Hand-over after the visit to the discus-launch glider builders.

They need a micro RC servo motor for wing and tail surfaces. The servos they can buy are too thick for their new wing or too weak for full brake at speed. We expect to sell 10,000 a year.

**Must fit**
- Thickness across the wing: 9.5 mm at most. Height from arm spline to the lowest point: 27 mm at most.
- It drops into a frame with a 23.5 mm gap and is held by screws 25.5 mm apart.
- Their arms have the 25-tooth, 5 mm size spline (4.9 mm across) and an M2 centre screw. The longest arm is 10 mm.
- Receiver: three-way JR plug, 2.54 mm pitch, 0.64 mm square pins, 4.8 to 6 V, pulse 1520 µs at neutral, up to 333 Hz.

**Must do, at 6 V**
- 0.216 N·m at stall, drawing 4.1 W at most.
- Hold 0.7 kg on the 10 mm arm for as long as the pilot asks.
- 60° in 0.17 s or less, unloaded.
- At least 50° each way from neutral.
- Free play at the output of 0.5° or less.
- Mass 6.5 g. They weigh everything.

Surfaces get knocked on landing, which can stall the servo for a moment. The wing bay is closed and dry.

**Cost:** 35 euros to make, complete with lead.

**Who makes it:** we are a small precision-mechanics firm with electronics assembly, plastics moulding, heat treatment, turning, sheet work, grinding, milling and gear cutting down to module 0.3. Outside suppliers do castings, moulded metal, springs, motors, bearings, circuit boards and cut films.

# The design

**What 9.5 mm of wing allows**

The stall torque sets the train and the thickness sets the wheels. A 6 × 12 mm coreless motor, a stock size wound for this servo, gives 1.25 mN·m at stall on 0.68 A and runs at 30,000 rpm. If the lead and driver pass 96% and the train 55%, I need 216 / (1.25 × 0.96 × 0.55) = 327:1.

Our finest hob is module 0.3, and seven teeth is as small a pinion as I want. Four equal stages would need about 4.3:1 each, so a 30-tooth wheel 9.3 mm over its tips. With two 0.4 mm walls that makes 10.1 mm, too thick even at the limit. Five stages need only 22 to 24 teeth: 7:22, three times 7:23, then 8:24, in all 334:1. The largest wheel is 7.53 mm across and turns in a 7.7 mm room, so the case is 8.5 mm thick.

Seven teeth undercut at a 20° pressure angle unless the profile shift reaches 0.59. At 25° it takes 0.375, so I use 25° with +0.45 on the pinions and −0.45 on the wheels. Centre distances then stay standard.

At 334:1 the output runs at 540°/s, which covers 60° in 0.11 s. The rest of the 0.17 s goes on starting, braking and grease drag. The hollow winding helps: 0.22 g at 2.5 mm radius is 1.4 × 10⁻⁹ kg·m², so the motor's time constant is 1.4 × 10⁻⁹ × 3,140 rad/s / 0.0012 N·m, about 4 ms.

**Five stages in one row**

The motor could lie along the case, but its first mesh would then be a crown gear that must be set in two directions. Standing upright it needs only spur gears, and 27 mm of height allows it. Two arbors between motor and output carry four compound gears. Gears 1 and 2 run on the shanks of gears 3 and 4, which turn the same way at about a tenth of their speed. Output to motor is 13.65 mm, and the body is 22 mm long.

The motor stands 5 mm out of the bottom, because a longer case round it would only add mass. The case is shallow under the output and deep at the motor, with a 45° slope between for the lead.

**Teeth and arbors at stall**

The last mesh carries 0.216 N·m / 3.6 mm = 60 N. Over 1.85 mm of shared face that is 60 / (1.85 × 0.3) = 108 MPa before any form factor, already too much for acetal. The wheel faces grow with the load: 0.4, 0.4, 0.5, 0.9 and 1.9 mm.

The loaded gears are case-hardened 16MnCr5. I estimate contact stress in the last stages at 1,300 MPa under the lasting load and 2,300 MPa at stall, so stall is for moments only. The first two wheels see about 1 and 3 N. They are 42CrMo4, toughened as sold and not quenched again, because a 0.4 mm disc would warp.

In the four compound gears, each wheel sits on a stub of its pinion's own teeth, turned down, so torque passes by shape. The hardened wheels are pressed only 0.01 mm tight, since their skin can't stretch further. The two thin wheels are staked.

Gear 4's arbor is the worst shaft. About 32 N at its lower bush acts 2.1 mm below the wheel on a 0.99 mm shank: 32 × 2.1 / 0.095 = 710 MPa. Hardened steel takes that, but a bore through the pinion would give strength away. The pinions of gears 3 and 4 are therefore solid with their arbors.

Gear 3 turns at 884 rpm in two ruby cup jewels. Gear 4 turns at 269 rpm in bronze bushes. The cost aim decides that split: rubies go only where the speed is.

**Holding the output still**

Mesh and a 10 mm arm together can put about 75 N on the upper output bearing at stall, and a shorter arm more. A plain bush there would add play right under the arm, so I take a 4 × 7 × 2 mm ball bearing, which leaves 0.75 mm of wall beside it. The lower end is a 1.59 mm journal in a flanged bronze bush. A push on the spline closes 0.05 mm and goes into that flange. A pull goes through the wheel's hub and the bearing to a lip in the top case.

The spline is wider than the bearing's bore. The bearing therefore goes on from below, and the output wheel is pressed on a 2.5 mm square after it. Cutting 25 spline teeth up against a shoulder is slow on every piece. At 10,000 a year the cost aim favours metal injection moulding in 420 stainless, with the shoulder, journals, square and key ground.

A 1 mm hardened pin under the output wheel runs in a groove and stops it at 75° each way. At stall it presses with 0.216 / 0.00225 = 96 N. The controller commands only 60°.

A 5 kΩ potentiometer sits under the deck on the bush's end and is driven by the shaft's D key, 0.03 mm tight. No gear play lies between output and sensor.

**Three layers of aluminium**

A glass-filled plastic case would save about a gram. However, it is roughly a tenth as stiff under these tooth loads, and the bearing seats need H7 and 0.02 mm of position. Die casting won't fill 0.4 mm walls reliably, and the seats would still need milling. I mill all three layers from 6061-T6. Inside corners are 1.05 mm or more wherever a 2 mm cutter must turn, apart from small seats and slots.

The middle layer carries motor, sensor, lower bearings and tabs. Its rim enters the top case by 1.5 mm, while the longest pivots enter their bushes by 1.3 mm, so the case is guided before the pivots are. Four M1 screws hold the top and two hold the bottom. The top screws' tips stand 0.4 mm under the tabs and span 22.2 mm, inside the frame's gap.

**Board, wires and putting it together**

The board lies parts-down under the potentiometer, over a 0.1 mm film. It carries a small controller, a regulator and a MOSFET bridge good for 1.7 A. The motor's wires run up the can through a notch. The lead's moulded sleeve has a collar behind the slope's wall, which takes a pull off the solder.

The lower bushes and jewel go in first, then motor, then sensor and board. The bottom case follows with the lead threaded through it. Gears 1 to 4 stack from above, then the output picked for that case, then the top case. For service, four screws open the train. The motor is bonded, so it is replaced together with the middle case.

**Check against the brief**

- Thickness: met, 8.55 mm over the label. Height: met, about 24 mm from spline to motor wires.
- Frame: met, 22 mm body, holes 25.5 mm apart.
- Arms: met, 25 teeth, 4.9 mm, M2. Plug: met. Pulse response and running at 4.8 V: to be tested.
- Stall torque: 1.25 × 0.96 × 334 × 0.55 = 0.22 N·m against 0.216. The margin is thin and rests on the 55%, so to be tested.
- Power: 6 V × 0.68 A is 4.08 W; lead and bridge pass 96% of that current, so 3.92 W, and the controller's 10 mA adds up to 0.06 W: 3.98 W against 4.1 W. The winding's tolerance can use up so thin a margin, so to be tested.
- Lasting load: 0.7 × 9.81 × 0.01 = 0.069 N·m against a 0.07 rating, a third of stall. Heat and tooth life to be tested.
- Speed: I expect 0.15 s; to be tested.
- Travel: met, 60° commanded.
- Free play: missed. With a single tooth thickness I estimate 1°, from flanks as cut and running clearance in the pivots. Less clearance would risk binding, with the seats held to a 0.02 mm zone. The output wheel, whose play reaches the arm undivided, is therefore cut in four tooth thicknesses and pressed on its shaft, and the fullest of these finished outputs that still runs freely under the closed top is picked for each case. Centres 0.02 mm too wide open the last mesh by 2 × 0.02 × tan 25° = 0.019 mm, on top of the 0.012 mm it is cut with. The thicknesses therefore span 0.03 mm in steps of 0.01 mm, each worth 0.16° at the arm. Whether that gives 0.5° has to be tested, and it adds sorting to the assembly. The model that follows shows the thinnest, and release waits for this test, for the builders' word on mass and for the costing.
- Mass: missed. Cases 2.4, motor 1.4, output group 1.5, gears 0.95, board and sensor 0.25, the rest 0.5: about 7.0 g before the lead's wires. The aluminium case is where I spent it. A plastic one would save about a gram but give under the tooth loads, so I have to ask the builders: will they take 7.0 g plus wires for the stiffer case?
- Landing knocks: to be tested.
- Dry bay: met, but nothing is sealed, so an open bay in wet grass would let water in.
- Cost: not costed, so the 35 euros stay open; parts and working time must be priced before release. The stock motor size, bronze on the slow arbor, moulded output shaft and potentiometer serve it.

design.py (build123d, millimetres) builds the pieces and their assembly, and ends with product, the parts list, where each made piece names the folder of its shop programs. Its other words: bodies: what moves as one, the first standing still; joins: how the copies of a body hold; joints: a tree, each at 0 in the pose drawn; stops: copies that meet at the end of a range; couples: gears, screws, belts and cables; cables: drawn only; order: each copy with the way it comes from, and how far; show: about six seconds of the product at work; stands: false if it is held, hung or bolted down; mounted: what a wall, door or bench holds; set: formed after fitting; yearly: how many are made in a year; spec: the ratings, loads, sizes and flows of such a product; drives: what moves each axis; tools: tool points with their payload; tolerances: datums, sizes and fits that matter, by piece. Part 1 of 2:

FILE: design.py
"""Sub-micro digital glider servo: three-layer aluminium case, coreless motor, five spur stages, potentiometer feedback."""
import math

from build123d import *


# The servo's own frame: x from the output to the motor, z up the spline, z = 0 on top of the middle case.

# Case
LENGTH = 22
WIDTH = 8.5
END_X = (LENGTH - WIDTH) / 2  # centres of the round ends
TOP_H = 5.6
MIDDLE_H = 4.5
SHALLOW_H = 2  # bottom case at the output end
DEEP_H = 4.9  # bottom case at the motor end
SLOPE_X = -0.6  # where the 45 degree slope between the two begins
SHALLOW_Z = -MIDDLE_H - SHALLOW_H
DEEP_Z = -MIDDLE_H - DEEP_H
SLOPE_END_X = SLOPE_X + DEEP_H - SHALLOW_H
TOP_EDGE_R = 0.4
BOTTOM_EDGE_R = 0.3
WALL = 0.4
ROOM_W = WIDTH - 2 * WALL
CORNER_R = 1.05  # inside corners, for a 2 mm cutter
LEAD_IN = 0.2
SMALL_LEAD_IN = 0.1  # where the wall leaves no room for more
PILOT_W = ROOM_W - 0.04  # collar, rim and lip of the middle case locate the other two layers
PILOT_LEAD_IN = 0.3
RIM_H = 1.5  # it enters the top case before the pivots do
RIM_T = 0.8
RIM_ANGLE = 160
LIP_H = 0.5
LIP_END_X = 0.9

# Mounting tabs and screw ears
TAB_SPAN = 28
TAB_T = 1
TAB_R = 1.5
TAB_PITCH = 25.5
TAB_HOLE = 1.5
TAB_SIDE_HOLE = 1.2
TAB_SIDE_PITCH = 5.8
EAR_T = 0.6
EAR_R = 0.9

# Case screws, M1 x 0.25
SCREW_D = 1
SCREW_PITCH = 0.25
SCREW_CLEAR = 1.1
SCREW_HEAD_D = 1.5
SCREW_HEAD_H = 0.6
TOP_SCREW_L = 2
TOP_SCREW_X = 10.6
TOP_SCREW_Y = WIDTH / 2 - EAR_R
TOP_SCREWS = [(sx * TOP_SCREW_X, sy * TOP_SCREW_Y) for sx in (-1, 1) for sy in (-1, 1)]
BOTTOM_SCREW_L = 6
BOTTOM_SCREWS = [(3.1, sy * 3.05) for sy in (-1, 1)]
SINK_D = 1.7
SINK_H = 0.7
BOARD_SCREW_L = 2.5
BOARD_SCREW_X = 0.3

# Gear train, 25 degree involute, 334 : 1, greased on teeth and pivots
MODULE = 0.3
PRESSURE_ANGLE = 25  # no undercut on 7 teeth
SHIFT = 0.45  # plus on the pinions, minus on the wheels
BACKLASH = 0.006  # off each tooth
WHEEL_BACKLASH = [0.04, *[BACKLASH] * 3]  # the first wheel leaves room for the motor's place in its bonded seat
OUTPUT_BACKLASH = [BACKLASH - 0.01 * k for k in range(4)]  # the output wheel is cut in four tooth thicknesses, and the fullest that runs freely is picked for each case
STAGES = [(7, 22), (7, 23), (7, 23), (7, 23), (8, 24)]  # pinion and wheel teeth, from the motor on
TOPPING = 0.1  # off a pinion's diameter, to keep a land on the teeth
STUB_D = {7: 2.4, 8: 2.7}  # a pinion's teeth are turned down to this where its wheel sits
STUB_PILOT = {7: 1.8, 8: 2.1}  # the wheel's hole before broaching
STAKE_D = 3  # the stubs of gears 1 and 2 are spun over their thin wheels, on a mandrel and flush in a recess
STAKE_H = 0.1
STAKE_RECESS_D = 3.1
TIGHT = 0.02  # interference of the thin wheels, jewels and bushes
HARD_TIGHT = 0.01  # of the case-hardened wheels, whose skin can't stretch further
PIN_TIGHT = 0.01  # and of the stop pin
MOTOR_TIGHT = 0.014  # and of the motor's pinion
FACES = [0.4, 0.4, 0.5, 0.9, 1.9]  # wheel widths, from the motor on
WHEEL_GAP = 0.25  # outlasts the end play and tilt of two gears
FLOOR_GAP = 0.15
END_PLAY = 0.05  # of the output and the rotor
GEAR_PLAY = 0.03  # at each thrust face on an arbor
SEAT_POSITION = 0.02  # the zone in which each shaft's seats lie
CENTRES = [MODULE * (pinion + wheel) / 2 for pinion, wheel in STAGES]
OUTPUT_X = -END_X
SLOW_X = OUTPUT_X + CENTRES[4]  # arbor of gear 4, on whose shank gear 2 runs
FAST_X = SLOW_X + CENTRES[3]  # arbor of gear 3, on whose shank gear 1 runs
MOTOR_X = FAST_X + CENTRES[0]

# Output bearing, MR74
BEARING_BORE = 4
BEARING_D = 7
BEARING_W = 2
BEARING_RING_D = 4.8
BEARING_SEAT_D = BEARING_D + 0.01  # H7 once anodised
JOURNAL_D = BEARING_BORE + 0.005  # k5
BEARING_LIP = 0.3
HUB_D = BEARING_RING_D  # on the output wheel: holds the inner ring against the shaft's shoulder, clear of the outer ring
HUB_H = 0.1
BEARING_TOP_Z = TOP_H - BEARING_LIP
BEARING_Z = BEARING_TOP_Z - BEARING_W
CEILING_Z = BEARING_Z
HOLLOW_X = 4.1  # lightening pocket over the motor
HOLLOW_Z = TOP_H - 0.5
HOLLOW_R = 2.1
SIDE_HOLLOW_W = 2.2  # it runs on along both walls, and leaves a rib for the upper pivots
SIDE_HOLLOW_X = (-2.3, 6.5)

# Undersides of the five wheels, stacked down from the bearing
OUTPUT_WHEEL_TOP = BEARING_Z - HUB_H
WHEEL_Z = [OUTPUT_WHEEL_TOP - sum(FACES[k:]) - WHEEL_GAP * (4 - k) for k in range(5)]
DECK_Z = WHEEL_Z[1] - FLOOR_GAP
WELL_Z = WHEEL_Z[0] - FLOOR_GAP  # floor under the first wheel
WELL_W = 7.4
WELL_END_X = SLOW_X - 1.2
OVERHANG = 0.1  # of a pinion, beyond the wheel that it drives
MOTOR_PINION_Z = WHEEL_Z[0] - OVERHANG
MOTOR_PINION_L = 1.1
FIRST_PINION_L = WHEEL_Z[2] - WHEEL_Z[0] - GEAR_PLAY
SECOND_PINION_L = WHEEL_Z[3] - WHEEL_Z[1] - GEAR_PLAY
THIRD_PINION_L = FACES[2] + WHEEL_GAP + FACES[3] + OVERHANG
FOURTH_PINION_L = OUTPUT_WHEEL_TOP - END_PLAY - WHEEL_Z[3]

# End stops: a pin under the output wheel runs in a groove of the middle case's collar
STOP_ANGLE = 75  # each way
STOP_PIN_D = 1
STOP_PIN_SEAT_D = STOP_PIN_D - PIN_TIGHT
STOP_PIN_L = 3
STOP_PIN_DEPTH = 1.3
STOP_PIN_R = 2.25  # from the output axis
STOP_PIN_Z = WHEEL_Z[4] + STOP_PIN_DEPTH - STOP_PIN_L
GROOVE_W = 1.2
GROOVE_Z = STOP_PIN_Z - FLOOR_GAP  # its floor keeps the pin from working out
COLLAR_Z = WHEEL_Z[4] - 0.2
COLLAR_BORE = 3.6

# Arbors, jewels and pivot bushes
PIVOT_BORE = 1  # of jewels and bushes, which are sized after pressing
PIVOT_PLAY = 0.01
PIVOT_D = PIVOT_BORE - PIVOT_PLAY
PIVOT_L = 1.3  # in a bush
PIVOT_ROOT_R = 0.25
PIVOT_LEAD_IN = 0.15  # on the pivots' ends and in the bores of gears 1 and 2
LOOSE_BORE = 1.02  # of gears 1 and 2
PIVOT_BUSH_D = 1.8
PIVOT_BUSH_SEAT_D = PIVOT_BUSH_D - TIGHT
PIVOT_BUSH_L = 1.7
LOWER_BUSH_Z = WHEEL_Z[1] - GEAR_PLAY  # the faces toward the gears
UPPER_BUSH_Z = WHEEL_Z[3] + FOURTH_PINION_L + GEAR_PLAY
JEWEL_D = 2
JEWEL_SEAT_D = JEWEL_D - TIGHT
JEWEL_H = 1.1
JEWEL_CUP = 0.85
JEWEL_SHAKE = 0.08  # over the arbor, for the scatter of both cases and both jewels
JEWEL_CONE = 0.25  # entry cone, which also holds the oil
LOWER_JEWEL_Z = WHEEL_Z[0] - GEAR_PLAY
UPPER_JEWEL_Z = CEILING_Z
# Lengths of the shank under a pinion and of the pivot over it
THIRD_ARBOR = (WHEEL_Z[2] - LOWER_JEWEL_Z + JEWEL_CUP - GEAR_PLAY, UPPER_JEWEL_Z + JEWEL_CUP - JEWEL_SHAKE - WHEEL_Z[2] - THIRD_PINION_L)
FOURTH_ARBOR = (WHEEL_Z[3] - LOWER_BUSH_Z + PIVOT_L, GEAR_PLAY + PIVOT_L)

# Output bush: the output's lower bearing; its flange passes a push on the spline to the deck, and its end centres the potentiometer
BUSH_BORE = 1.6  # sized after pressing
BUSH_D = 2.4  # turned and greased: its wall is too thin to sinter
BUSH_SEAT_D = BUSH_D - TIGHT
BUSH_L = 1.5
BUSH_FLANGE_D = 3.2
BUSH_FLANGE_T = 0.3
BUSH_SPIGOT = 0.35  # below the deck
BUSH_Z = DECK_Z - BUSH_L
FLANGE_Z = DECK_Z - BUSH_FLANGE_T
POT_ROOM_Z = BUSH_Z + BUSH_SPIGOT

# Output shaft: 25-tooth servo spline of the 5 mm size, M2 for the arm's screw
SPLINE_TEETH = 25
SPLINE_D = 4.9
SPLINE_ROOT_D = 4.4
SPLINE_LAND = 0.12
SPLINE_H = 3.3  # above the case
SPLINE_CHAMFER = 0.3
SPLINE_HOLE = 5.1  # in the top case
SHOULDER_D = BEARING_RING_D  # in that hole; ground, which takes the gate off
ARM_L = 10
ARM_SCREW_D = 2
ARM_SCREW_PITCH = 0.4
ARM_TAP_DRILL = 1.6
ARM_THREAD_L = 3.2
ARM_HOLE_L = 4
SQUARE = 2.5  # the output wheel is a piece of its own, so that the hob runs out
SQUARE_R = 0.4
SQUARE_L = FACES[4] + HUB_H
NECK_D = 2.1  # passes the wheels of gears 2 and 4 and stands on the bush
NECK_Z = DECK_Z + END_PLAY
TAIL_D = BUSH_BORE - PIVOT_PLAY  # lower journal
TAIL_Z = BUSH_Z + END_PLAY
KEY_D = 1.3  # D key for the potentiometer
KEY_FLAT = 0.3
KEY_L = 1
KEY_TIGHT = 0.03  # a dry push fit in its acetal shaft, with no play

# Motor
MOTOR_D = 6
MOTOR_L = 12
MOTOR_CAP_D = 5.8
MOTOR_CAP_H = 0.5
MOTOR_NOSE_D = 2.2
MOTOR_NOSE_H = 0.3
MOTOR_SHAFT_D = 0.8
MOTOR_SHAFT_END = MOTOR_CAP_H + END_PLAY - MOTOR_L
CAN_WALL = 0.2
MOTOR_CAP_L = 1.8
MAGNET_D = 4.3
MAGNET_BORE = 1.6
MAGNET_L = 7.5
MAGNET_Z = -1  # its front, from the can's face
WINDING_D = (4.6, 5.3)
WINDING_HUB = 0.8
COMMUTATOR_D = 1.3
MOTOR_Z = WELL_Z - 0.35  # its front face
MOTOR_SEAT_D = 6.05  # bonded
MOTOR_PASS_D = 6.1
MOTOR_ROOM_D = 7.2
MOTOR_FLOOR_Z = DEEP_Z + 0.5
PINION_HOLE = 4.5
MOTOR_WIRE_D = 0.5
MOTOR_TAG = (0.9, 0.5, 0.6)
MOTOR_TAG_X = -0.3  # from the motor's axis
MOTOR_TAG_Y = 1
NOTCH_D = 1.6  # way in for the motor wires
NOTCH_X = MOTOR_X - MOTOR_D / 2 - 0.35

# Potentiometer and board
POT_W = 6.7
POT_H = 1.5
POT_BOND = 0.05
POT_Z = POT_ROOM_Z - POT_BOND  # its top face, under the deck
POT_PILOT_D = BUSH_D + 0.03
POT_SHAFT_D = 2.2  # hollow and open at both ends, so that no thrust reaches the track
POT_SHAFT_L = 0.9
POT_SHAFT_Z = -1.35  # its lower end, from the top face
POT_FLOAT = 0.15  # each way along the axis
WIPER_D = 4.2
WIPER_T = 0.25
WIPER_Z = -1  # from the top face
POT_LEG_D = 0.4
POT_LEG_L = 1
POT_LEG_HOLE = 0.6
POT_LEGS = [(-2.55 * math.cos(math.radians(a)), 2.55 * math.sin(math.radians(a))) for a in (-35, 0, 35)]
BOARD_T = 0.8
BOARD_W = 6.7
BOARD_Z = POT_Z - POT_H  # its back, against the potentiometer; the parts face down
BOARD_END_X = 1.8
BOARD_TONGUE_W = 4.2
BOARD_TONGUE_X = 3.8
BOARD_END_R = 0.7
BOARD_CORNER_R = 0.5
BOARD_PLAY = 0.1
BOARD_ROOM_X = 2.1
BOARD_ROOM_Z = BOARD_Z + 0.7  # over the vias, and over the wires' tails, which are clipped to 0.3 before the board goes in
LEDGE_X = (BOARD_SCREW_X - 1, BOARD_SCREW_X + 1)  # the board's free end is screwed to a ledge across the middle case
LEAD_HOLE = 0.5
LEAD_PADS = [(2.3, k * 1) for k in (-1, 0, 1)]
MOTOR_HOLE = 0.4
MOTOR_PADS = [(3.12, k * 0.5) for k in (-1, 1)]
FLOOR_Z = SHALLOW_Z + WALL
FILM_T = 0.1
FILM_W = 7
PATCH = (2.4, 4)  # film over the wires' tails
PATCH_X = 2.6
CHANNEL_X = 0.9  # where the lead turns up to the board
CHANNEL_Z = -7.3

LABEL_L = 15
LABEL_H = 4.3
LABEL_T = 0.05
SEAL_D = 4.8
SEAL_Z = -4.8

# Lead and sleeve
WIRE_D = 0.8
EXIT_X = 0.9  # middle of the slot in the slope
EXIT_Z = SHALLOW_Z - (EXIT_X - SLOPE_X)
SLEEVE_W = 3
SLEEVE_T = 1.4
SLEEVE_WALL = 0.27
SLEEVE_COLLAR = 0.4  # stands out all round and bears behind the wall, which takes a pull on the lead
SLEEVE_COLLAR_L = 0.7
SLEEVE_PLAY = 0.1
SLOT = (SLEEVE_W + 2 * SLEEVE_PLAY, SLEEVE_T + 2 * SLEEVE_PLAY)  # the crimped sockets pass it
SLOT_SEAT = (SLOT[0] + 2 * SLEEVE_COLLAR, SLOT[1] + 2 * SLEEVE_COLLAR)
SLOT_WALL = 0.4
SLOT_DEPTH = 3.5
SLEEVE_STRAIGHT = 1
SLEEVE_BEND_R = 30
SLEEVE_BEND = 15

# Plug: JR servo pattern, three sockets at 2.54 for 0.64 square pins
PLUG_L = 14
PLUG_T = 2.6
PLUG_NOSE_W = 7.6
PLUG_GRIP_W = 8.2
PLUG_NOSE_L = 9.3
PLUG_PITCH = 2.54
PLUG_WAY = (1.8, 1.9)
PLUG_FRONT = 0.8
PLUG_KEY = 0.5  # polarising chamfers
WINDOW_X = (3.6, 5.6)
WINDOW_DEPTH = 0.7
LATCH_W = 1.3
LATCH_DIP = 0.4
SOCKET_BOX = 1.5
SOCKET_T = 0.2
CRIMP_X = (8, 12.5)

LEAN = 16
LIFT = (MOTOR_X + MOTOR_CAP_D / 2) * math.sin(math.radians(LEAN)) + (MOTOR_L - MOTOR_Z) * math.cos(math.radians(LEAN))
POSE = Location((0, 0, LIFT), (0, LEAN, 0))
PLUG_ROLL = 35
PLUG_LIFT = PLUG_T / 2 * math.sin(math.radians(PLUG_ROLL)) + PLUG_GRIP_W / 2 * math.cos(math.radians(PLUG_ROLL))
PLUG_POSE = Location((-119, 4.5, PLUG_LIFT), (PLUG_ROLL, 0, 0))
LEAD_RUN = [(-20, 0.3, 3.8, 12), (-32, 0.9, 2.4, 35), (-47, 1.7, 3.9, 38), (-63, 2.5, 5.7, 52), (-78, 3.3, 4.2, 55), (-88, 3.8, 3.3, 55), (-97, 4.3, 3.8, 55)]  # x, y, z and the ribbon's twist

UP = (Align.CENTER, Align.CENTER, Align.MIN)
DOWN = (Align.CENTER, Align.CENTER, Align.MAX)


def polar(radius, degrees):
    return (radius * math.cos(math.radians(degrees)), radius * math.sin(math.radians(degrees)))


def level(z):
    return Plane.XY.offset(z)


def mouth(part, x, z, diameter):
    """The edges of a bore's mouth on the middle plane."""
    near = lambda e: abs(e.radius - diameter / 2) < 1e-4 and (e.arc_center - Vector(x, 0, z)).length < 1e-4
    return part.edges().filter_by(GeomType.CIRCLE).filter_by(near)


# Outlines


def stadium(width, x0=-END_X, x1=END_X):
    with BuildSketch() as outline:
        with Locations(((x0 + x1) / 2, 0)):
            SlotCenterToCenter(x1 - x0, width)
    return outline.sketch


def d_shape(width, end_x, corner_r, centre_x=OUTPUT_X):
    """Round about centre_x, square at end_x."""
    half = width / 2
    with BuildSketch() as outline:
        with BuildLine():
            ThreePointArc((centre_x, half), (centre_x + math.copysign(half, centre_x - end_x), 0), (centre_x, -half))
            FilletPolyline((centre_x, -half), (end_x, -half), (end_x, half), (centre_x, half), radius=corner_r)
        make_face()
    return outline.sketch


def ear_outline():
    """The top case's foot: a lobe round each screw, blended into the round ends."""
    span = math.hypot(TOP_SCREW_X - END_X, TOP_SCREW_Y)
    to_end, to_ear = WIDTH / 2 + CORNER_R, EAR_R + CORNER_R
    turn = math.atan2(TOP_SCREW_Y, TOP_SCREW_X - END_X) - math.acos((span**2 + to_end**2 - to_ear**2) / (2 * span * to_end))
    blend = (END_X + to_end * math.cos(turn), to_end * math.sin(turn))
    with BuildSketch() as outline:
        with BuildLine():
            on_end = Vector(END_X, 0) + (Vector(blend) - Vector(END_X, 0)) * (WIDTH / 2 / to_end)
            on_ear = Vector(blend) + (Vector(TOP_SCREW_X, TOP_SCREW_Y) - Vector(blend)) * (CORNER_R / to_ear)
            Line((on_end.X, 0), on_end)
            RadiusArc(on_end, on_ear, CORNER_R)
            RadiusArc(on_ear, (TOP_SCREW_X, WIDTH / 2), -EAR_R)
            Line((TOP_SCREW_X, WIDTH / 2), (0, WIDTH / 2))
            mirror(about=Plane.YZ)
            mirror(about=Plane.XZ)
        make_face()
    return outline.sketch


def tab_outline():
    with BuildSketch() as outline:
        RectangleRounded(TAB_SPAN, WIDTH, TAB_R)
    return outline.sketch


def side_hollows():
    slot = stadium(SIDE_HOLLOW_W, *SIDE_HOLLOW_X)
    return [Pos(0, side * (ROOM_W - SIDE_HOLLOW_W) / 2) * slot for side in (-1, 1)]


def rim_outline():
    with BuildSketch() as outline:
        with BuildLine(mode=Mode.PRIVATE):
            middle = CenterArc((END_X, 0), (PILOT_W - RIM_T) / 2, -RIM_ANGLE / 2, RIM_ANGLE)
        SlotArc(middle, RIM_T)
    return outline.sketch


def collar_outline():
    with BuildSketch() as outline:
        with Locations((OUTPUT_X, 0)):
            Circle(PILOT_W / 2)
    return outline.sketch


def groove_outline():
    """The stop pin's way; its round ends meet the pin at the stop angle."""
    reach = STOP_ANGLE - math.degrees((GROOVE_W - STOP_PIN_D) / 2 / STOP_PIN_R)
    with BuildSketch() as outline:
        with BuildLine(mode=Mode.PRIVATE):
            middle = CenterArc((OUTPUT_X, 0), STOP_PIN_R, 180 - reach, 2 * reach)
        SlotArc(middle, GROOVE_W)
    return outline.sketch


def gear_room_outline():
    return stadium(ROOM_W, SLOW_X, FAST_X)


def well_outline():
    return d_shape(WELL_W, WELL_END_X, HOLLOW_R, FAST_X)


def sensor_rooms():
    """Outline and ceiling of the rooms of the board, of its vias and of the potentiometer."""
    ends = ((BOARD_ROOM_X, BOARD_Z), (LEDGE_X[0], BOARD_ROOM_Z), (OUTPUT_X + POT_W / 2 + BOARD_PLAY, POT_ROOM_Z))
    return [(d_shape(BOARD_W + 2 * BOARD_PLAY, x, CORNER_R), z) for x, z in ends]


def channel_outline(start_x):
    """Way for the board's tongue and the wires, as far as the motor."""
    with BuildSketch() as outline:
        with Locations(((start_x + MOTOR_X) / 2, 0)):
            RectangleRounded(MOTOR_X - start_x, BOARD_TONGUE_W + 2 * BOARD_PLAY, CORNER_R)
    return outline.sketch


def slot_plane():
    """On the slope, at the lead's exit; z points into the case and x across it."""
    return Plane((EXIT_X, 0, EXIT_Z), x_dir=(0, 1, 0), z_dir=(1, 0, 1))


def pinion_tip(teeth):
    return MODULE * (teeth + 2 + 2 * SHIFT) - TOPPING


def wheel_tip(teeth):
    return MODULE * (teeth + 2 - 2 * SHIFT)


def gear_outline(teeth, shift, tip_d, backlash=BACKLASH):
    """Involute teeth, the first one on +x."""
    pressure = math.radians(PRESSURE_ANGLE)
    base_r = MODULE * teeth / 2 * math.cos(pressure)
    root_r = MODULE * (teeth / 2 - 1.25 + shift)
    involute = lambda angle: math.tan(angle) - angle
    half = (math.pi / 2 + 2 * shift * math.tan(pressure) - backlash / MODULE) / teeth + involute(pressure)
    last = math.acos(2 * base_r / tip_d)
    flank = [(base_r / math.cos(a), math.degrees(half - involute(a))) for a in (last * f for f in (0, 0.45, 0.7, 0.87, 1))]
    foot, tip, pitch = flank[0][1], flank[-1][1], 360 / teeth
    with BuildSketch() as outline:
        with BuildLine():
            for k in range(teeth):
                at = k * pitch
                Line(polar(root_r, at - foot), polar(base_r, at - foot))
                Spline(*[polar(r, at - a) for r, a in flank])
                RadiusArc(polar(tip_d / 2, at - tip), polar(tip_d / 2, at + tip), -tip_d / 2)
                Spline(*[polar(r, at + a) for r, a in reversed(flank)])
                Line(polar(base_r, at + foot), polar(root_r, at + foot))
                RadiusArc(polar(root_r, at + foot), polar(root_r, at + pitch - foot), -root_r)
        make_face()
    return outline.sketch


def stub_hole(teeth, staked):
    """A wheel's toothed hole, for the stub of its pinion."""
    stub = gear_outline(teeth, SHIFT, STUB_D[teeth] - (TIGHT if staked else HARD_TIGHT))
    with BuildSketch() as outline:
        add(stub)
        Circle(STUB_PILOT[teeth] / 2)
    return outline.sketch


def spline_outline():
    pitch, land = 360 / SPLINE_TEETH, math.degrees(SPLINE_LAND / SPLINE_D)
    tooth = [(SPLINE_D, -land), (SPLINE_D, land), (SPLINE_ROOT_D, pitch / 2 - land), (SPLINE_ROOT_D, pitch / 2 + land)]
    with BuildSketch() as outline:
        Polygon(*[polar(d / 2, k * pitch + a) for k in range(SPLINE_TEETH) for d, a in tooth], align=None)
    return outline.sketch


def key_outline(diameter):
    """Section of the output's D key, or of its hole in the potentiometer's shaft."""
    with BuildSketch() as outline:
        Circle(diameter / 2)
        with Locations((diameter - KEY_FLAT, 0)):
            Rectangle(diameter, diameter, mode=Mode.SUBTRACT)
    return outline.sketch


def board_outline():
    main = d_shape(BOARD_W, BOARD_END_X, BOARD_END_R)
    with BuildSketch() as outline:
        add(main)
        Rectangle(BOARD_TONGUE_X, BOARD_TONGUE_W, align=(Align.MIN, Align.CENTER))
        fillet(outline.vertices().filter_by(lambda v: v.X > 0.1 and abs(abs(v.Y) - BOARD_TONGUE_W / 2) < 1e-4), BOARD_CORNER_R)
    return outline.sketch


# Case


def make_top_case():
    body, ears, room = stadium(WIDTH), ear_outline(), stadium(ROOM_W)
    hollows = [d_shape(ROOM_W, HOLLOW_X, HOLLOW_R, END_X), *side_hollows()]
    with BuildPart() as case:
        extrude(body, amount=TOP_H)
        fillet(case.edges().group_by(Axis.Z)[-1], TOP_EDGE_R)
        extrude(ears, amount=EAR_T)
        extrude(room, amount=CEILING_Z, mode=Mode.SUBTRACT)  # gear room
        for hollow in hollows:
            extrude(hollow, amount=HOLLOW_Z, mode=Mode.SUBTRACT)
        with Locations((OUTPUT_X, 0)):
            Cylinder(BEARING_SEAT_D / 2, BEARING_TOP_Z, align=UP, mode=Mode.SUBTRACT)  # for the MR74
            Cylinder(SPLINE_HOLE / 2, TOP_H, align=UP, mode=Mode.SUBTRACT)
        with Locations((SLOW_X, 0)):
            Cylinder(PIVOT_BUSH_SEAT_D / 2, UPPER_BUSH_Z + PIVOT_BUSH_L, align=UP, mode=Mode.SUBTRACT)
        with Locations((FAST_X, 0)):
            Cylinder(JEWEL_SEAT_D / 2, UPPER_JEWEL_Z + JEWEL_H, align=UP, mode=Mode.SUBTRACT)
        with Locations(*TOP_SCREWS):
            Cylinder(SCREW_CLEAR / 2, EAR_T, align=UP, mode=Mode.SUBTRACT)
        for x, diameter, size in ((OUTPUT_X, BEARING_SEAT_D, LEAD_IN), (SLOW_X, PIVOT_BUSH_SEAT_D, SMALL_LEAD_IN), (FAST_X, JEWEL_SEAT_D, LEAD_IN)):
            chamfer(mouth(case, x, CEILING_Z, diameter), size)
    return case.part


def make_middle_case():
    body, tabs, rim, collar = stadium(WIDTH), tab_outline(), rim_outline(), collar_outline()
    lip = d_shape(PILOT_W, LIP_END_X, PILOT_LEAD_IN)
    gear_room, well, groove = gear_room_outline(), well_outline(), groove_outline()
    rooms = [*sensor_rooms(), (channel_outline(LEDGE_X[1]), BOARD_ROOM_Z)]
    lip_z = -MIDDLE_H - LIP_H
    with BuildPart() as case:
        extrude(body, amount=-MIDDLE_H)
        extrude(tabs, amount=-TAB_T)
        for pilot, height in ((collar, COLLAR_Z), (rim, RIM_H)):
            extrude(pilot, amount=height)
            chamfer(case.edges().group_by(Axis.Z)[-1], PILOT_LEAD_IN)
        extrude(level(lip_z) * lip, amount=LIP_H)
        chamfer(case.edges().group_by(Axis.Z)[0], LEAD_IN)
        # gear side
        for room, floor_z in ((gear_room, DECK_Z), (well, WELL_Z), (groove, GROOVE_Z)):
            extrude(level(floor_z) * room, amount=COLLAR_Z - floor_z, mode=Mode.SUBTRACT)
        for x, diameter, floor_z in ((OUTPUT_X, COLLAR_BORE, FLANGE_Z), (SLOW_X, PIVOT_BUSH_SEAT_D, LOWER_BUSH_Z - PIVOT_BUSH_L), (FAST_X, JEWEL_SEAT_D, LOWER_JEWEL_Z - JEWEL_H)):
            with Locations((x, 0, floor_z)):
                Cylinder(diameter / 2, COLLAR_Z - floor_z, align=UP, mode=Mode.SUBTRACT)
        # sensor and motor side
        for room, ceiling_z in rooms:
            extrude(level(lip_z) * room, amount=ceiling_z - lip_z, mode=Mode.SUBTRACT)
        with Locations((MOTOR_X, 0, MOTOR_Z)):
            Cylinder(MOTOR_SEAT_D / 2, MIDDLE_H, align=DOWN, mode=Mode.SUBTRACT)
        with Locations((MOTOR_X, 0, -MIDDLE_H)):
            Cone(MOTOR_SEAT_D / 2 + PILOT_LEAD_IN, MOTOR_SEAT_D / 2, PILOT_LEAD_IN, align=UP, mode=Mode.SUBTRACT)
        for x, diameter in ((OUTPUT_X, BUSH_SEAT_D), (MOTOR_X, PINION_HOLE), (BOARD_SCREW_X, SCREW_D)):
            with Locations((x, 0)):
                Hole(diameter / 2, MIDDLE_H)
        chamfer(mouth(case, FAST_X, WELL_Z, JEWEL_SEAT_D), LEAD_IN)
        with Locations(*TOP_SCREWS):
            Hole(SCREW_D / 2, TAB_T)
        with Locations(*BOTTOM_SCREWS):
            Hole(SCREW_D / 2, MIDDLE_H)
        with GridLocations(TAB_PITCH, 0, 2, 1):
            Hole(TAB_HOLE / 2, TAB_T)
        with GridLocations(TAB_PITCH, TAB_SIDE_PITCH, 2, 2):
            Hole(TAB_SIDE_HOLE / 2, TAB_T)
    return case.part


def make_bottom_case():
    body, channel = stadium(WIDTH), channel_outline(CHANNEL_X)
    board_room = d_shape(ROOM_W, BOARD_ROOM_X, CORNER_R)
    with BuildPart() as case:
        extrude(level(-MIDDLE_H) * body, amount=-DEEP_H)
        with BuildSketch(Plane.XZ):
            Polygon((-LENGTH, DEEP_Z), (SLOPE_END_X, DEEP_Z), (SLOPE_X, SHALLOW_Z), (-LENGTH, SHALLOW_Z), align=None)
        extrude(amount=WIDTH, both=True, mode=Mode.SUBTRACT)
        across = lambda e: e.geom_type == GeomType.LINE and abs(e.center().Y) < 1e-6
        fillet(case.edges().filter_by(lambda e: e.bounding_box().max.Z < SHALLOW_Z + 1e-3 and not across(e)), BOTTOM_EDGE_R)
        extrude(level(FLOOR_Z) * board_room, amount=SHALLOW_H, mode=Mode.SUBTRACT)
        extrude(level(CHANNEL_Z) * channel, amount=DEEP_H, mode=Mode.SUBTRACT)
        with Locations((MOTOR_X, 0, MOTOR_FLOOR_Z)):
            Cylinder(MOTOR_ROOM_D / 2, DEEP_H, align=UP, mode=Mode.SUBTRACT)
            Hole(MOTOR_PASS_D / 2, DEEP_H)
        with Locations((NOTCH_X, 0, DEEP_Z)):
            Hole(NOTCH_D / 2, DEEP_H)
        with Locations(*[(x, y, DEEP_Z) for x, y in BOTTOM_SCREWS]):
            Hole(SCREW_CLEAR / 2, DEEP_H)
            Cylinder(SINK_D / 2, SINK_H, align=UP, mode=Mode.SUBTRACT)
        with BuildSketch(slot_plane()):
            SlotOverall(*SLOT)
        extrude(amount=SLOT_WALL, mode=Mode.SUBTRACT)
        with BuildSketch(slot_plane().offset(SLOT_WALL)):
            SlotOverall(*SLOT_SEAT)
        extrude(amount=SLOT_DEPTH - SLOT_WALL, mode=Mode.SUBTRACT)
    return case.part


def make_insulator():
    outline = d_shape(FILM_W, CHANNEL_X, CORNER_R)
    with BuildPart() as film:  # between the board's parts and the case
        extrude(outline, amount=FILM_T)
    return film.part


def make_tail_insulator():
    with BuildPart() as film:  # between the wires' tails and the middle case
        with BuildSketch():
            RectangleRounded(*PATCH, CORNER_R)
        extrude(amount=FILM_T)
    return film.part


def make_label():
    with BuildPart() as label:
        with BuildSketch():
            RectangleRounded(LABEL_L, LABEL_H, 0.5)
        extrude(amount=LABEL_T)
    return label.part


def make_seal():
    with BuildPart() as seal:
        Cylinder(WIDTH / 2 + LABEL_T, 2 * SEAL_D)
        Hole(WIDTH / 2)
        with BuildSketch(Plane.YZ):
            Circle(SEAL_D / 2)
        extrude(amount=WIDTH, mode=Mode.INTERSECT)
    return seal.part


# Gears


def pinion(teeth, length, stub=0, proud=0):
    """A pinion; over the length stub its teeth are turned down to take a wheel. The stub ends in a lead-in, and may stand proud."""
    outline = gear_outline(teeth, SHIFT, pinion_tip(teeth))
    seat_r = STUB_D[teeth] / 2
    with BuildPart() as gear:
        extrude(level(-proud) * outline, amount=length + proud)
        if stub:
            with BuildSketch(Plane.XZ):
                Polygon((2 * seat_r, -proud), (2 * seat_r, stub), (seat_r, stub), (seat_r, SMALL_LEAD_IN - proud), (seat_r - SMALL_LEAD_IN, -proud), align=None)
            revolve(axis=Axis.Z, mode=Mode.SUBTRACT)
    return gear.part


def loose_pinion(stage, length, proud=0):
    """Runs on an arbor's shank. The end of its stub is spun to a head over the wheel; before that it stands proud."""
    body = pinion(STAGES[stage][0], length, FACES[stage - 1], proud)
    with BuildPart() as gear:
        add(body)
        if not proud:
            Cylinder(STAKE_D / 2, STAKE_H, align=UP)
        with Locations((0, 0, length)):
            CounterSinkHole(LOOSE_BORE / 2, LOOSE_BORE / 2 + PIVOT_LEAD_IN, counter_sink_angle=90)
    return gear.part


def arbor(stage, length, shank, pivot):
    """A solid pinion between its shank and its upper pivot."""
    body = pinion(STAGES[stage][0], length, FACES[stage - 1])
    with BuildPart() as gear:
        add(body)
        with Locations((0, 0, -shank)):
            Cylinder(PIVOT_D / 2, shank + length + pivot, align=UP)
        for z in (0, length):
            fillet(mouth(gear, 0, z, PIVOT_D), PIVOT_ROOT_R)
        for z in (-shank, length + pivot):
            chamfer(mouth(gear, 0, z, PIVOT_D), PIVOT_LEAD_IN)
    return gear.part


def wheel(stage, staked=False):
    """The wheel of that stage, with a toothed hole for the next stage's pinion."""
    teeth = STAGES[stage][1]
    outline, hole = gear_outline(teeth, -SHIFT, wheel_tip(teeth), WHEEL_BACKLASH[stage]), stub_hole(STAGES[stage + 1][0], staked)
    with BuildPart() as gear:
        extrude(outline, amount=FACES[stage])
        extrude(hole, amount=FACES[stage], mode=Mode.SUBTRACT)
        if staked:
            Cylinder(STAKE_RECESS_D / 2, STAKE_H, align=UP, mode=Mode.SUBTRACT)
    return gear.part


MOTOR_PINION_BORE = MOTOR_SHAFT_D - MOTOR_TIGHT


def make_motor_pinion():
    body = pinion(STAGES[0][0], MOTOR_PINION_L)
    with BuildPart() as gear:
        add(body)
        Hole(MOTOR_PINION_BORE / 2)
    return gear.part


def make_first_pinion():
    return loose_pinion(1, FIRST_PINION_L)


def make_second_pinion():
    return loose_pinion(2, SECOND_PINION_L)


def make_third_pinion():
    return arbor(3, THIRD_PINION_L, *THIRD_ARBOR)


def make_fourth_pinion():
    return arbor(4, FOURTH_PINION_L, *FOURTH_ARBOR)


def make_first_wheel():
    return wheel(0, staked=True)


def make_thin_wheel():
    return wheel(1, staked=True)


def make_third_wheel():
    return wheel(2)


def make_fourth_wheel():
    return wheel(3)


def make_output_wheel(thickness=0):
    """In one of its four tooth thicknesses, 0 being the thinnest."""
    teeth = STAGES[4][1]
    outline = gear_outline(teeth, -SHIFT, wheel_tip(teeth), OUTPUT_BACKLASH[thickness])
    with BuildPart() as gear:
        extrude(outline, amount=FACES[4])
        Cylinder(HUB_D / 2, SQUARE_L, align=UP)
        with BuildSketch():
            RectangleRounded(SQUARE, SQUARE, SQUARE_R)
        extrude(amount=SQUARE_L, mode=Mode.SUBTRACT)
        with Locations((-STOP_PIN_R, 0)):
            Cylinder(STOP_PIN_SEAT_D / 2, STOP_PIN_DEPTH, align=UP, mode=Mode.SUBTRACT)
    return gear.part


def make_output_shaft():
    spline, key = spline_outline(), key_outline(KEY_D)
    tip_z = TOP_H + SPLINE_H
    with BuildPart() as shaft:
        with BuildSketch(Plane.XZ):
            Polygon((0, BEARING_Z), (JOURNAL_D / 2 - LEAD_IN, BEARING_Z), (JOURNAL_D / 2, BEARING_Z + LEAD_IN),
                    (JOURNAL_D / 2, BEARING_TOP_Z), (SHOULDER_D / 2, BEARING_TOP_Z), (SHOULDER_D / 2, TOP_H), (SPLINE_D / 2, TOP_H),
                    (SPLINE_D / 2, tip_z - SPLINE_CHAMFER), (SPLINE_D / 2 - SPLINE_CHAMFER, tip_z), (0, tip_z), align=None)
        revolve(axis=Axis.Z)
        with BuildSketch(level(TOP_H)):
            Circle(SPLINE_D)
            add(spline, mode=Mode.SUBTRACT)
        extrude(amount=SPLINE_H, mode=Mode.SUBTRACT)
        with BuildSketch(level(WHEEL_Z[4])):
            RectangleRounded(SQUARE + HARD_TIGHT, SQUARE + HARD_TIGHT, SQUARE_R + 0.1)
        extrude(amount=SQUARE_L)
        chamfer(shaft.edges().group_by(Axis.Z)[0], SMALL_LEAD_IN)
        for diameter, z in ((NECK_D, NECK_Z), (TAIL_D, TAIL_Z)):
            with Locations((0, 0, z)):
                Cylinder(diameter / 2, WHEEL_Z[4] - z, align=UP)
        fillet(mouth(shaft, 0, WHEEL_Z[4], NECK_D), SMALL_LEAD_IN)
        chamfer(mouth(shaft, 0, TAIL_Z, TAIL_D), SMALL_LEAD_IN)
        extrude(level(TAIL_Z) * key, amount=-KEY_L)
        chamfer(shaft.edges().group_by(Axis.Z)[0], LEAD_IN)
        with Locations((0, 0, tip_z)):
            CounterSinkHole(ARM_SCREW_D / 2, ARM_SCREW_D / 2 + 0.15, ARM_THREAD_L, 90)
            Hole(ARM_TAP_DRILL / 2, ARM_HOLE_L)
    return shaft.part


def make_bush():
    with BuildPart() as bush:
        Cylinder(BUSH_D / 2, BUSH_L, align=UP)
        chamfer(bush.edges().group_by(Axis.Z)[0], SMALL_LEAD_IN)
        with Locations((0, 0, BUSH_L)):
            Cylinder(BUSH_FLANGE_D / 2, BUSH_FLANGE_T, align=DOWN)
            CounterSinkHole(BUSH_BORE / 2, BUSH_BORE / 2 + END_PLAY, counter_sink_angle=90)
    return bush.part


def make_pivot_bush():
    with BuildPart() as bush:
        Cylinder(PIVOT_BUSH_D / 2, PIVOT_BUSH_L, align=UP)
        chamfer(bush.edges().group_by(Axis.Z)[0], SMALL_LEAD_IN)
        with Locations((0, 0, PIVOT_BUSH_L)):
            CounterSinkHole(PIVOT_BORE / 2, PIVOT_BORE / 2 + LEAD_IN, counter_sink_angle=90)
    return bush.part


def make_control_board():
    outline = board_outline()
    with BuildPart() as board:
        extrude(outline, amount=BOARD_T)
        with Locations(*[(OUTPUT_X + x, y) for x, y in POT_LEGS]):
            Hole(POT_LEG_HOLE / 2)
        with Locations(*LEAD_PADS):
            Hole(LEAD_HOLE / 2)
        with Locations(*MOTOR_PADS):
            Hole(MOTOR_HOLE / 2)
        with Locations((BOARD_SCREW_X, 0)):
            Hole(SCREW_CLEAR / 2)
    return board.part


# Bought parts


def ring(bore, outside, length):
    with BuildPart() as part:
        Cylinder(outside / 2, length, align=UP)
        Hole(bore / 2)
    return part.part


def screw(length):
    with BuildPart() as part:
        Cylinder(SCREW_HEAD_D / 2, SCREW_HEAD_H, align=UP)
        fillet(part.edges().group_by(Axis.Z)[-1], 0.25)
        with BuildSketch(level(SCREW_HEAD_H)):
            Rectangle(0.9, 0.22)
            Rectangle(0.22, 0.9)
        extrude(amount=-0.35, mode=Mode.SUBTRACT)
        Cylinder(SCREW_D / 2, length, align=DOWN)
        chamfer(part.edges().group_by(Axis.Z)[0], 0.12)
    return part.part


def make_top_screw():
    return screw(TOP_SCREW_L)


def make_bottom_screw():
    return screw(BOTTOM_SCREW_L)


def make_board_screw():
    return screw(BOARD_SCREW_L)


def make_stop_pin():
    with BuildPart() as pin:
        Cylinder(STOP_PIN_D / 2, STOP_PIN_L, align=UP)
        chamfer(pin.edges().filter_by(GeomType.CIRCLE), SMALL_LEAD_IN)
    return pin.part


def make_jewel():
    with BuildPart() as jewel:
        Cylinder(JEWEL_D / 2, JEWEL_H, align=DOWN)
        chamfer(jewel.edges().group_by(Axis.Z)[0], SMALL_LEAD_IN)
        CounterSinkHole(PIVOT_BORE / 2, PIVOT_BORE / 2 + JEWEL_CONE, JEWEL_CUP, 90)
    return jewel.part


def make_bearing_inner_ring():
    return ring(BEARING_BORE, BEARING_RING_D, BEARING_W)


def make_bearing_outer_ring():
    with BuildPart() as outer:
        Cylinder(BEARING_D / 2, BEARING_W, align=UP)
        chamfer(outer.edges().filter_by(GeomType.CIRCLE), 0.08)
        Hole(BEARING_RING_D / 2 + 0.03)
        with Locations((0, 0, 0), (0, 0, BEARING_W)):
            Cylinder(BEARING_D / 2 - 0.4, 0.4, mode=Mode.SUBTRACT)  # balls and cage lie below the faces
    return outer.part


def make_motor_can():
    length = MOTOR_L - MOTOR_CAP_H
    with BuildPart() as can:
        Cylinder(MOTOR_D / 2, length, align=DOWN)
        fillet(can.edges().group_by(Axis.Z)[-1], 0.3)
        Cylinder(MOTOR_NOSE_D / 2, MOTOR_NOSE_H, align=UP)
        with Locations((0, 0, -2 * CAN_WALL)):
            Cylinder(MOTOR_D / 2 - CAN_WALL, length, align=DOWN, mode=Mode.SUBTRACT)
        Cylinder(MAGNET_BORE / 2, MAGNET_L - MAGNET_Z, align=DOWN)  # carries the magnet and the shaft's two bushes
        Hole(MOTOR_SHAFT_D / 2 + 0.02)
        with Locations((0, 0, -length)):
            with PolarLocations(MOTOR_D / 2, 4, 45):
                Box(0.8, 0.7, 0.6, mode=Mode.SUBTRACT)  # notches where the can is staked to its cap
    return can.part


def make_motor_magnet():
    return ring(MAGNET_BORE, MAGNET_D, MAGNET_L)


def make_motor_cap():
    with BuildPart() as cap:
        with Locations((0, 0, -MOTOR_L)):
            Cylinder(MOTOR_CAP_D / 2, MOTOR_CAP_H, align=UP)
            Cylinder(MOTOR_D / 2 - CAN_WALL, MOTOR_CAP_L, align=UP)
        with Locations((0, 0, MOTOR_CAP_H - MOTOR_L)):
            Cylinder(MAGNET_D / 2, MOTOR_CAP_L, align=UP, mode=Mode.SUBTRACT)  # room for the brushes
        with Locations(*[(MOTOR_TAG_X, side * MOTOR_TAG_Y, -MOTOR_L) for side in (-1, 1)]):
            Box(*MOTOR_TAG, align=DOWN)  # brush terminals
    return cap.part


def make_motor_winding():
    """The hollow winding, its hub and the commutator."""
    hub_z = MAGNET_Z - MAGNET_L - END_PLAY
    with BuildPart() as winding:
        with Locations((0, 0, MAGNET_Z)):
            Cylinder(WINDING_D[1] / 2, MAGNET_L + WINDING_HUB, align=DOWN)
            Cylinder(WINDING_D[0] / 2, MAGNET_L + END_PLAY, align=DOWN, mode=Mode.SUBTRACT)
        with Locations((0, 0, hub_z)):
            Cylinder(COMMUTATOR_D / 2, hub_z - MOTOR_SHAFT_END, align=DOWN)
        Hole(MOTOR_SHAFT_D / 2)
    return winding.part


def make_motor_shaft():
    tip = MOTOR_PINION_Z + MOTOR_PINION_L - MOTOR_Z + SMALL_LEAD_IN
    with BuildPart() as shaft:
        with Locations((0, 0, tip)):
            Cylinder(MOTOR_SHAFT_D / 2, tip - MOTOR_SHAFT_END, align=DOWN)
        chamfer(shaft.edges().group_by(Axis.Z)[-1], 0.08)
    return shaft.part


def make_potentiometer():
    outline = d_shape(POT_W, POT_W / 2, CORNER_R, 0)
    with BuildPart() as body:
        extrude(outline, amount=-POT_H)
        Hole(POT_SHAFT_D / 2 + 0.05)
        CounterSinkHole(POT_PILOT_D / 2, POT_PILOT_D / 2 + SMALL_LEAD_IN, BUSH_SPIGOT, 90)  # for the bush's end
        with Locations((0, 0, WIPER_Z - POT_FLOAT)):
            Cylinder(WIPER_D / 2 + 0.1, WIPER_T + 2 * POT_FLOAT, align=UP, mode=Mode.SUBTRACT)
        with Locations(*[(x, y, -POT_H) for x, y in POT_LEGS]):
            Cylinder(POT_LEG_D / 2, POT_LEG_L, align=DOWN)
    return body.part


def make_potentiometer_shaft():
    key = key_outline(KEY_D - KEY_TIGHT)
    with BuildPart() as shaft:
        with Locations((0, 0, POT_SHAFT_Z)):
            Cylinder(POT_SHAFT_D / 2, POT_SHAFT_L, align=UP)
        with Locations((0, 0, WIPER_Z)):
            Cylinder(WIPER_D / 2, WIPER_T, align=UP)  # carries the sprung wiper
        extrude(key, amount=-POT_H, mode=Mode.SUBTRACT)
        chamfer(shaft.faces().sort_by(Axis.Z)[-1].inner_wires()[0].edges(), SMALL_LEAD_IN)
    return shaft.part


def sleeve_path():
    slot = slot_plane()
    start, knee = slot.origin + slot.z_dir * (SLOT_WALL + SLEEVE_COLLAR_L), slot.origin - slot.z_dir * SLEEVE_STRAIGHT
    with BuildLine(Plane.XZ) as path:
        straight = Line((start.X, start.Z), (knee.X, knee.Z))
        JernArc(straight @ 1, straight % 1, SLEEVE_BEND_R, -SLEEVE_BEND)
    return path.wire()


def make_sleeve():
    path = sleeve_path()
    start = Plane(path @ 0, x_dir=(0, 1, 0), z_dir=path % 0)
    with BuildPart() as sleeve:
        with BuildSketch(start):
            SlotOverall(SLEEVE_W, SLEEVE_T)
            SlotOverall(SLEEVE_W - 2 * SLEEVE_WALL, SLEEVE_T - 2 * SLEEVE_WALL, mode=Mode.SUBTRACT)
        sweep(path=path)
        with BuildSketch(start):
            SlotOverall(SLEEVE_W + 2 * SLEEVE_COLLAR, SLEEVE_T + 2 * SLEEVE_COLLAR)
            SlotOverall(SLEEVE_W - SLEEVE_WALL, SLEEVE_T - SLEEVE_WALL, mode=Mode.SUBTRACT)
        extrude(amount=SLEEVE_COLLAR_L)
    return sleeve.part


def make_plug_housing():
    """x from the mating face back, the latches on -y."""
    face, wall = -PLUG_T / 2, (PLUG_T - PLUG_WAY[0]) / 2
    ways = [k * PLUG_PITCH for k in (-1, 0, 1)]
    half = [(0, PLUG_NOSE_W / 2), (PLUG_NOSE_L, PLUG_NOSE_W / 2), (PLUG_NOSE_L + 0.3, PLUG_GRIP_W / 2), (PLUG_L, PLUG_GRIP_W / 2)]
    with BuildPart() as housing:
        with BuildSketch(Plane.XZ):
            Polygon(*[(x, -z) for x, z in half], *reversed(half), align=None)
        extrude(amount=PLUG_T / 2, both=True)
        with BuildSketch(Plane.YZ):
            with Locations((-face, PLUG_NOSE_W / 2), (-face, -PLUG_NOSE_W / 2)):
                RegularPolygon(PLUG_KEY, 4)
        extrude(amount=PLUG_NOSE_L, mode=Mode.SUBTRACT)
        with Locations(*[(PLUG_FRONT + PLUG_L / 2, 0, z) for z in ways]):
            Box(PLUG_L, *PLUG_WAY, mode=Mode.SUBTRACT)
        with Locations(*[(0, 0, z) for z in ways]):
            Box(4 * PLUG_FRONT, 0.9, 0.9, mode=Mode.SUBTRACT)
        with BuildSketch():
            Polygon((WINDOW_X[0], face), (WINDOW_X[1], face), (WINDOW_X[1], face + WINDOW_DEPTH), (WINDOW_X[0] + 0.4, face + WINDOW_DEPTH), align=None)
        extrude(amount=PLUG_GRIP_W, both=True, mode=Mode.SUBTRACT)
        with Locations(*[((WINDOW_X[1] + PLUG_NOSE_L) / 2, face + wall / 2, z) for z in ways]):
            Box(PLUG_NOSE_L - WINDOW_X[1], wall, PLUG_WAY[1], mode=Mode.SUBTRACT)
        with BuildSketch(*[level(z) for z in ways]):
            Polygon((WINDOW_X[1], face + LATCH_DIP), (PLUG_NOSE_L, face), (PLUG_NOSE_L, face + wall), (WINDOW_X[1], face + LATCH_DIP + wall), align=None)
        extrude(amount=LATCH_W / 2, both=True)
    return housing.part


def make_plug_socket():
    with BuildPart() as socket:
        with BuildSketch(Plane.YZ.offset(PLUG_FRONT)):
            RectangleRounded(SOCKET_BOX, SOCKET_BOX, SOCKET_T)
            Rectangle(SOCKET_BOX - 2 * SOCKET_T, SOCKET_BOX - 2 * SOCKET_T, mode=Mode.SUBTRACT)
        extrude(amount=WINDOW_X[1] - PLUG_FRONT - 0.05)
        with Locations(((PLUG_FRONT + CRIMP_X[1]) / 2, (SOCKET_BOX - SOCKET_T) / 2, 0)):
            Box(CRIMP_X[1] - PLUG_FRONT, SOCKET_T, SOCKET_BOX - 2 * SOCKET_T)
        with BuildSketch(Plane.YZ.offset(CRIMP_X[0])):
            Circle(WIRE_D / 2 + SOCKET_T)
            Circle(WIRE_D / 2, mode=Mode.SUBTRACT)
        extrude(amount=CRIMP_X[1] - CRIMP_X[0])
    return socket.part


# Places


def at(x=0, y=0, z=0, turn=0, flip=False):
    """A place in the servo's frame, turned about its axis or upside down."""
    return POSE * Location((x, y, z), (180 if flip else 0, 0, turn))


def point(x, y, z, frame=POSE):
    return [round(v, 4) for v in (frame * Location((x, y, z))).position]


def way(x, y, z, frame=POSE):
    return [round(v, 6) for v in ((frame * Location((x, y, z))).position - frame.position).normalized()]


def meshing(stage, wheel_turn, toward):
    """The turn at which a stage's pinion meshes with its wheel; toward is the way from the wheel to the pinion."""
    pinion_teeth, wheel_teeth = STAGES[stage]
    return (toward + 180 + (180 - wheel_teeth * (wheel_turn - toward)) / pinion_teeth) % 360

TURN_4 = meshing(4, 0, 0)
TURN_3 = meshing(3, TURN_4, 0)
TURN_2 = meshing(2, TURN_3, 180)
TURN_1 = meshing(1, TURN_2, 0)
TURN_MOTOR = meshing(0, TURN_1, 0)

if __name__ == "__main__":
    top_screw, bottom_screw, jewel, pivot_bush, socket = make_top_screw(), make_bottom_screw(), make_jewel(), make_pivot_bush(), make_plug_socket()
    assembly = Compound(children=[
        at() * make_middle_case(),  # Middle case-1
        at() * make_top_case(),  # Top case-1
        at() * make_bottom_case(),  # Bottom case-1
        *[at(x, y, EAR_T) * top_screw for x, y in TOP_SCREWS],  # Top screw
        *[at(x, y, DEEP_Z + SINK_H, flip=True) * bottom_screw for x, y in BOTTOM_SCREWS],  # Bottom screw
        at(MOTOR_X, 0, MOTOR_Z) * make_motor_can(),  # Motor can-1
        at(MOTOR_X, 0, MOTOR_Z) * make_motor_cap(),  # Motor cap-1
        at(MOTOR_X, 0, MOTOR_Z + MAGNET_Z - MAGNET_L) * make_motor_magnet(),  # Motor magnet-1
        at(MOTOR_X, 0, MOTOR_Z) * make_motor_winding(),  # Motor winding-1
        at(MOTOR_X, 0, MOTOR_Z) * make_motor_shaft(),  # Motor shaft-1
        at(MOTOR_X, 0, MOTOR_PINION_Z, TURN_MOTOR) * make_motor_pinion(),  # Motor pinion-1
        at(FAST_X, 0, LOWER_JEWEL_Z) * jewel,  # Jewel-1
        at(FAST_X, 0, UPPER_JEWEL_Z, flip=True) * jewel,  # Jewel-2
        at(SLOW_X, 0, LOWER_BUSH_Z - PIVOT_BUSH_L) * pivot_bush,  # Pivot bush-1
        at(SLOW_X, 0, UPPER_BUSH_Z + PIVOT_BUSH_L, flip=True) * pivot_bush,  # Pivot bush-2
        at(OUTPUT_X, 0, BUSH_Z) * make_bush(),  # Bush-1
        at(FAST_X, 0, WHEEL_Z[0], TURN_1) * make_first_wheel(),  # First wheel-1
        at(FAST_X, 0, WHEEL_Z[0], TURN_1) * make_first_pinion(),  # First pinion-1
        at(SLOW_X, 0, WHEEL_Z[1], TURN_2) * make_thin_wheel(),  # Thin wheel-1
        at(SLOW_X, 0, WHEEL_Z[1], TURN_2) * make_second_pinion(),  # Second pinion-1
        at(FAST_X, 0, WHEEL_Z[2], TURN_3) * make_third_wheel(),  # Third wheel-1
        at(FAST_X, 0, WHEEL_Z[2], TURN_3) * make_third_pinion(),  # Third pinion-1
        at(SLOW_X, 0, WHEEL_Z[3], TURN_4) * make_fourth_wheel(),  # Fourth wheel-1
        at(SLOW_X, 0, WHEEL_Z[3], TURN_4) * make_fourth_pinion(),  # Fourth pinion-1
        at(OUTPUT_X, 0, WHEEL_Z[4]) * make_output_wheel(),  # Output wheel-1
        at(OUTPUT_X - STOP_PIN_R, 0, STOP_PIN_Z) * make_stop_pin(),  # Stop pin-1
        at(OUTPUT_X) * make_output_shaft(),  # Output shaft-1
        at(OUTPUT_X, 0, BEARING_Z) * make_bearing_inner_ring(),  # Bearing inner ring-1
        at(OUTPUT_X, 0, BEARING_Z) * make_bearing_outer_ring(),  # Bearing outer ring-1
        at(OUTPUT_X, 0, POT_Z) * make_potentiometer(),  # Potentiometer-1
        at(OUTPUT_X, 0, POT_Z) * make_potentiometer_shaft(),  # Potentiometer shaft-1
        at(0, 0, BOARD_Z, flip=True) * make_control_board(),  # Control board-1
        at(BOARD_SCREW_X, 0, BOARD_Z - BOARD_T, flip=True) * make_board_screw(),  # Board screw-1
        at(0, 0, FLOOR_Z) * make_insulator(),  # Insulator-1
        at(PATCH_X, 0, BOARD_ROOM_Z - FILM_T) * make_tail_insulator(),  # Tail insulator-1
        at(0, -WIDTH / 2, LABEL_H / 2 - MIDDLE_H) * Rot(90, 0, 0) * make_label(),  # Label-1
        at(END_X, 0, SEAL_Z) * make_seal(),  # Seal-1
        at() * make_sleeve(),  # Sleeve-1
        PLUG_POSE * make_plug_housing(),  # Plug housing-1
        *[PLUG_POSE * Pos(0, 0, k * PLUG_PITCH) * socket for k in (-1, 0, 1)],  # Plug socket
    ])


def lead_wire(k, colour):
    """Wire k (-1, 0 or 1) of the flat lead, from its pad through the sleeve to its socket."""
    path, y = sleeve_path(), k * WIRE_D
    pad_x, pad_y = LEAD_PADS[k + 1]
    through = [["case", point(pad_x, pad_y, BOARD_Z - BOARD_T), way(1, 0, -3.7)]]
    for along in (0, 0.2, 0.6, 1):
        on, heading = path @ along, path % along
        through.append(["case", point(on.X, y, on.Z), way(*heading)])
    run = [Vector(x, y0, z) + Vector(0, *polar(y, -twist)) for x, y0, z, twist in LEAD_RUN]
    mouth_at = Vector(point(PLUG_L, 0, -k * PLUG_PITCH, PLUG_POSE))
    ends = [Vector(through[-1][1]), *run, mouth_at]
    through += [["case", list(here), list((after - before).normalized())] for before, here, after in zip(ends, run, ends[2:])]
    through += [["case", point(x, 0, -k * PLUG_PITCH, PLUG_POSE), way(-1, 0, 0, PLUG_POSE)] for x in (PLUG_L, CRIMP_X[0] + 1)]
    return {"d": WIRE_D, "finish": colour, "through": through}


def motor_wire(side, colour):
    """From a brush terminal round the cap's edge, up the can and through the notch to its pad."""
    under_z = MOTOR_Z - MOTOR_L - MOTOR_TAG[2] + 0.2
    pad_x, pad_y = MOTOR_PADS[side > 0]
    loop_x, loop_r = MOTOR_X - MOTOR_D / 2 - 0.95, 1.5
    return {"d": MOTOR_WIRE_D, "finish": colour, "through": [
        ["case", point(MOTOR_X + MOTOR_TAG_X - MOTOR_TAG[0] / 2, side * MOTOR_TAG_Y, under_z), way(-1, 0, 0)],
        ["case", point(loop_x + loop_r, side * 0.9, under_z), way(-1, -side * 0.1, 0)],
        ["case", point(loop_x, side * 0.6, under_z + loop_r), way(0, -side * 0.1, 1)],
        ["case", point(NOTCH_X - 0.2, side * 0.3, DEEP_Z), way(0, 0, 1)],
        ["case", point(NOTCH_X - 0.2, side * 0.3, CHANNEL_Z), way(0, 0, 1)],
        ["case", point(pad_x, pad_y, BOARD_Z - BOARD_T), way(0, 0, 1)]]}


AXIS, UNDER = way(0, 0, 1), way(0, 0, -1)
GEAR_STEEL = "case-hardening steel 16MnCr5"
THIN_STEEL = "alloy steel 42CrMo4"  # toughened as sold: the two thin wheels carry little, and a quench would warp them
MOTOR = "coreless motor 6 x 12, shaft 0.8, 6 V, 30000 rpm, stall 1.25 mN m at 0.68 A"  # a stock size, wound for the servo's speed and torque
POTENTIOMETER = "servo potentiometer 6.7 x 1.5, 5k linear, 220 degrees, hollow shaft with a D hole 1.3"
BEARING = "ball bearing MR74 4 x 7 x 2"
PLUG = "servo plug JR, 3 crimp sockets at 2.54, 3 A"


def hinge(name, x, **more):
    return {"name": name, "type": "hinge", "on": "case", "moves": name, "at": point(x, 0, 0), "axis": AXIS, **more}


def mesh(stage, follows, drive, pinion_copy, wheel_copy):
    return {"follows": follows, "drive": drive, "ratio": -STAGES[stage][1] / STAGES[stage][0], "between": [pinion_copy, wheel_copy]}


def case_screw(length, grams):
    return {"bought": f"pan head screw M1 x {length}, head 1.5, cross recess, stainless, with locking patch", "material": "stainless steel 304", "finish": "stainless steel", "grams": grams,
            "threads": [{"male": True, "d": SCREW_D, "pitch": SCREW_PITCH, "from": [0, 0, 0], "to": [0, 0, -length]}]}


def seat(x, z):
    """A bore for a bearing, bush or jewel: its size keeps the fit, and its place the gears' centres."""
    return {"at": [round(x, 3), 0, round(z, 3)], "size": "H7", "position": SEAT_POSITION}


def put(*copies, side=AXIS, travel=12):
    return {"put": list(copies), "from": side, "travel": travel}


def compound_gear(name, pinion_copy, wheel_copy):
    return [{"group": name, "steps": [{"put": [wheel_copy]}, put(pinion_copy, travel=5)]}, put("@" + name)]


product = {
    "name": "Sub-micro digital glider servo",
    "yearly": 10000,
    "pieces": {
        "Middle case": {"folder": "middle_case", "material": "aluminium 6061-T6", "finish": "aluminium"},
        "Top case": {"folder": "top_case", "material": "aluminium 6061-T6", "finish": "#a81428 anodised aluminium"},
        "Bottom case": {"folder": "bottom_case", "material": "aluminium 6061-T6", "finish": "#a81428 anodised aluminium"},
        "Motor pinion": {"folder": "motor_pinion", "material": "brass C360", "finish": "brass"},
        "First pinion": {"folder": "first_pinion", "material": GEAR_STEEL, "finish": "steel", "set": True},
        "Second pinion": {"folder": "second_pinion", "material": GEAR_STEEL, "finish": "steel", "set": True},
        "Third pinion": {"folder": "third_pinion", "material": GEAR_STEEL, "finish": "steel"},
        "Fourth pinion": {"folder": "fourth_pinion", "material": GEAR_STEEL, "finish": "steel"},
        "First wheel": {"folder": "first_wheel", "material": THIN_STEEL, "finish": "steel"},
        "Thin wheel": {"folder": "thin_wheel", "material": THIN_STEEL, "finish": "steel"},
        "Third wheel": {"folder": "third_wheel", "material": GEAR_STEEL, "finish": "steel"},
        "Fourth wheel": {"folder": "fourth_wheel", "material": GEAR_STEEL, "finish": "steel"},
        "Output wheel": {"folder": "output_wheel", "material": GEAR_STEEL, "finish": "steel"},
        "Output shaft": {"folder": "output_shaft", "material": "stainless steel 420", "finish": "stainless steel"},
        "Bush": {"folder": "bush", "material": "phosphor bronze", "finish": "bronze"},
        "Pivot bush": {"folder": "pivot_bush", "material": "phosphor bronze", "finish": "bronze"},
        "Control board": {"folder": "control_board", "material": "FR4", "finish": "green"},
        "Insulator": {"folder": "insulator", "material": "PET", "finish": "amber plastic"},
        "Tail insulator": {"folder": "tail_insulator", "material": "PET", "finish": "amber plastic"},
        "Label": {"folder": "label", "material": "PET", "finish": "#dcdce0 plastic"},
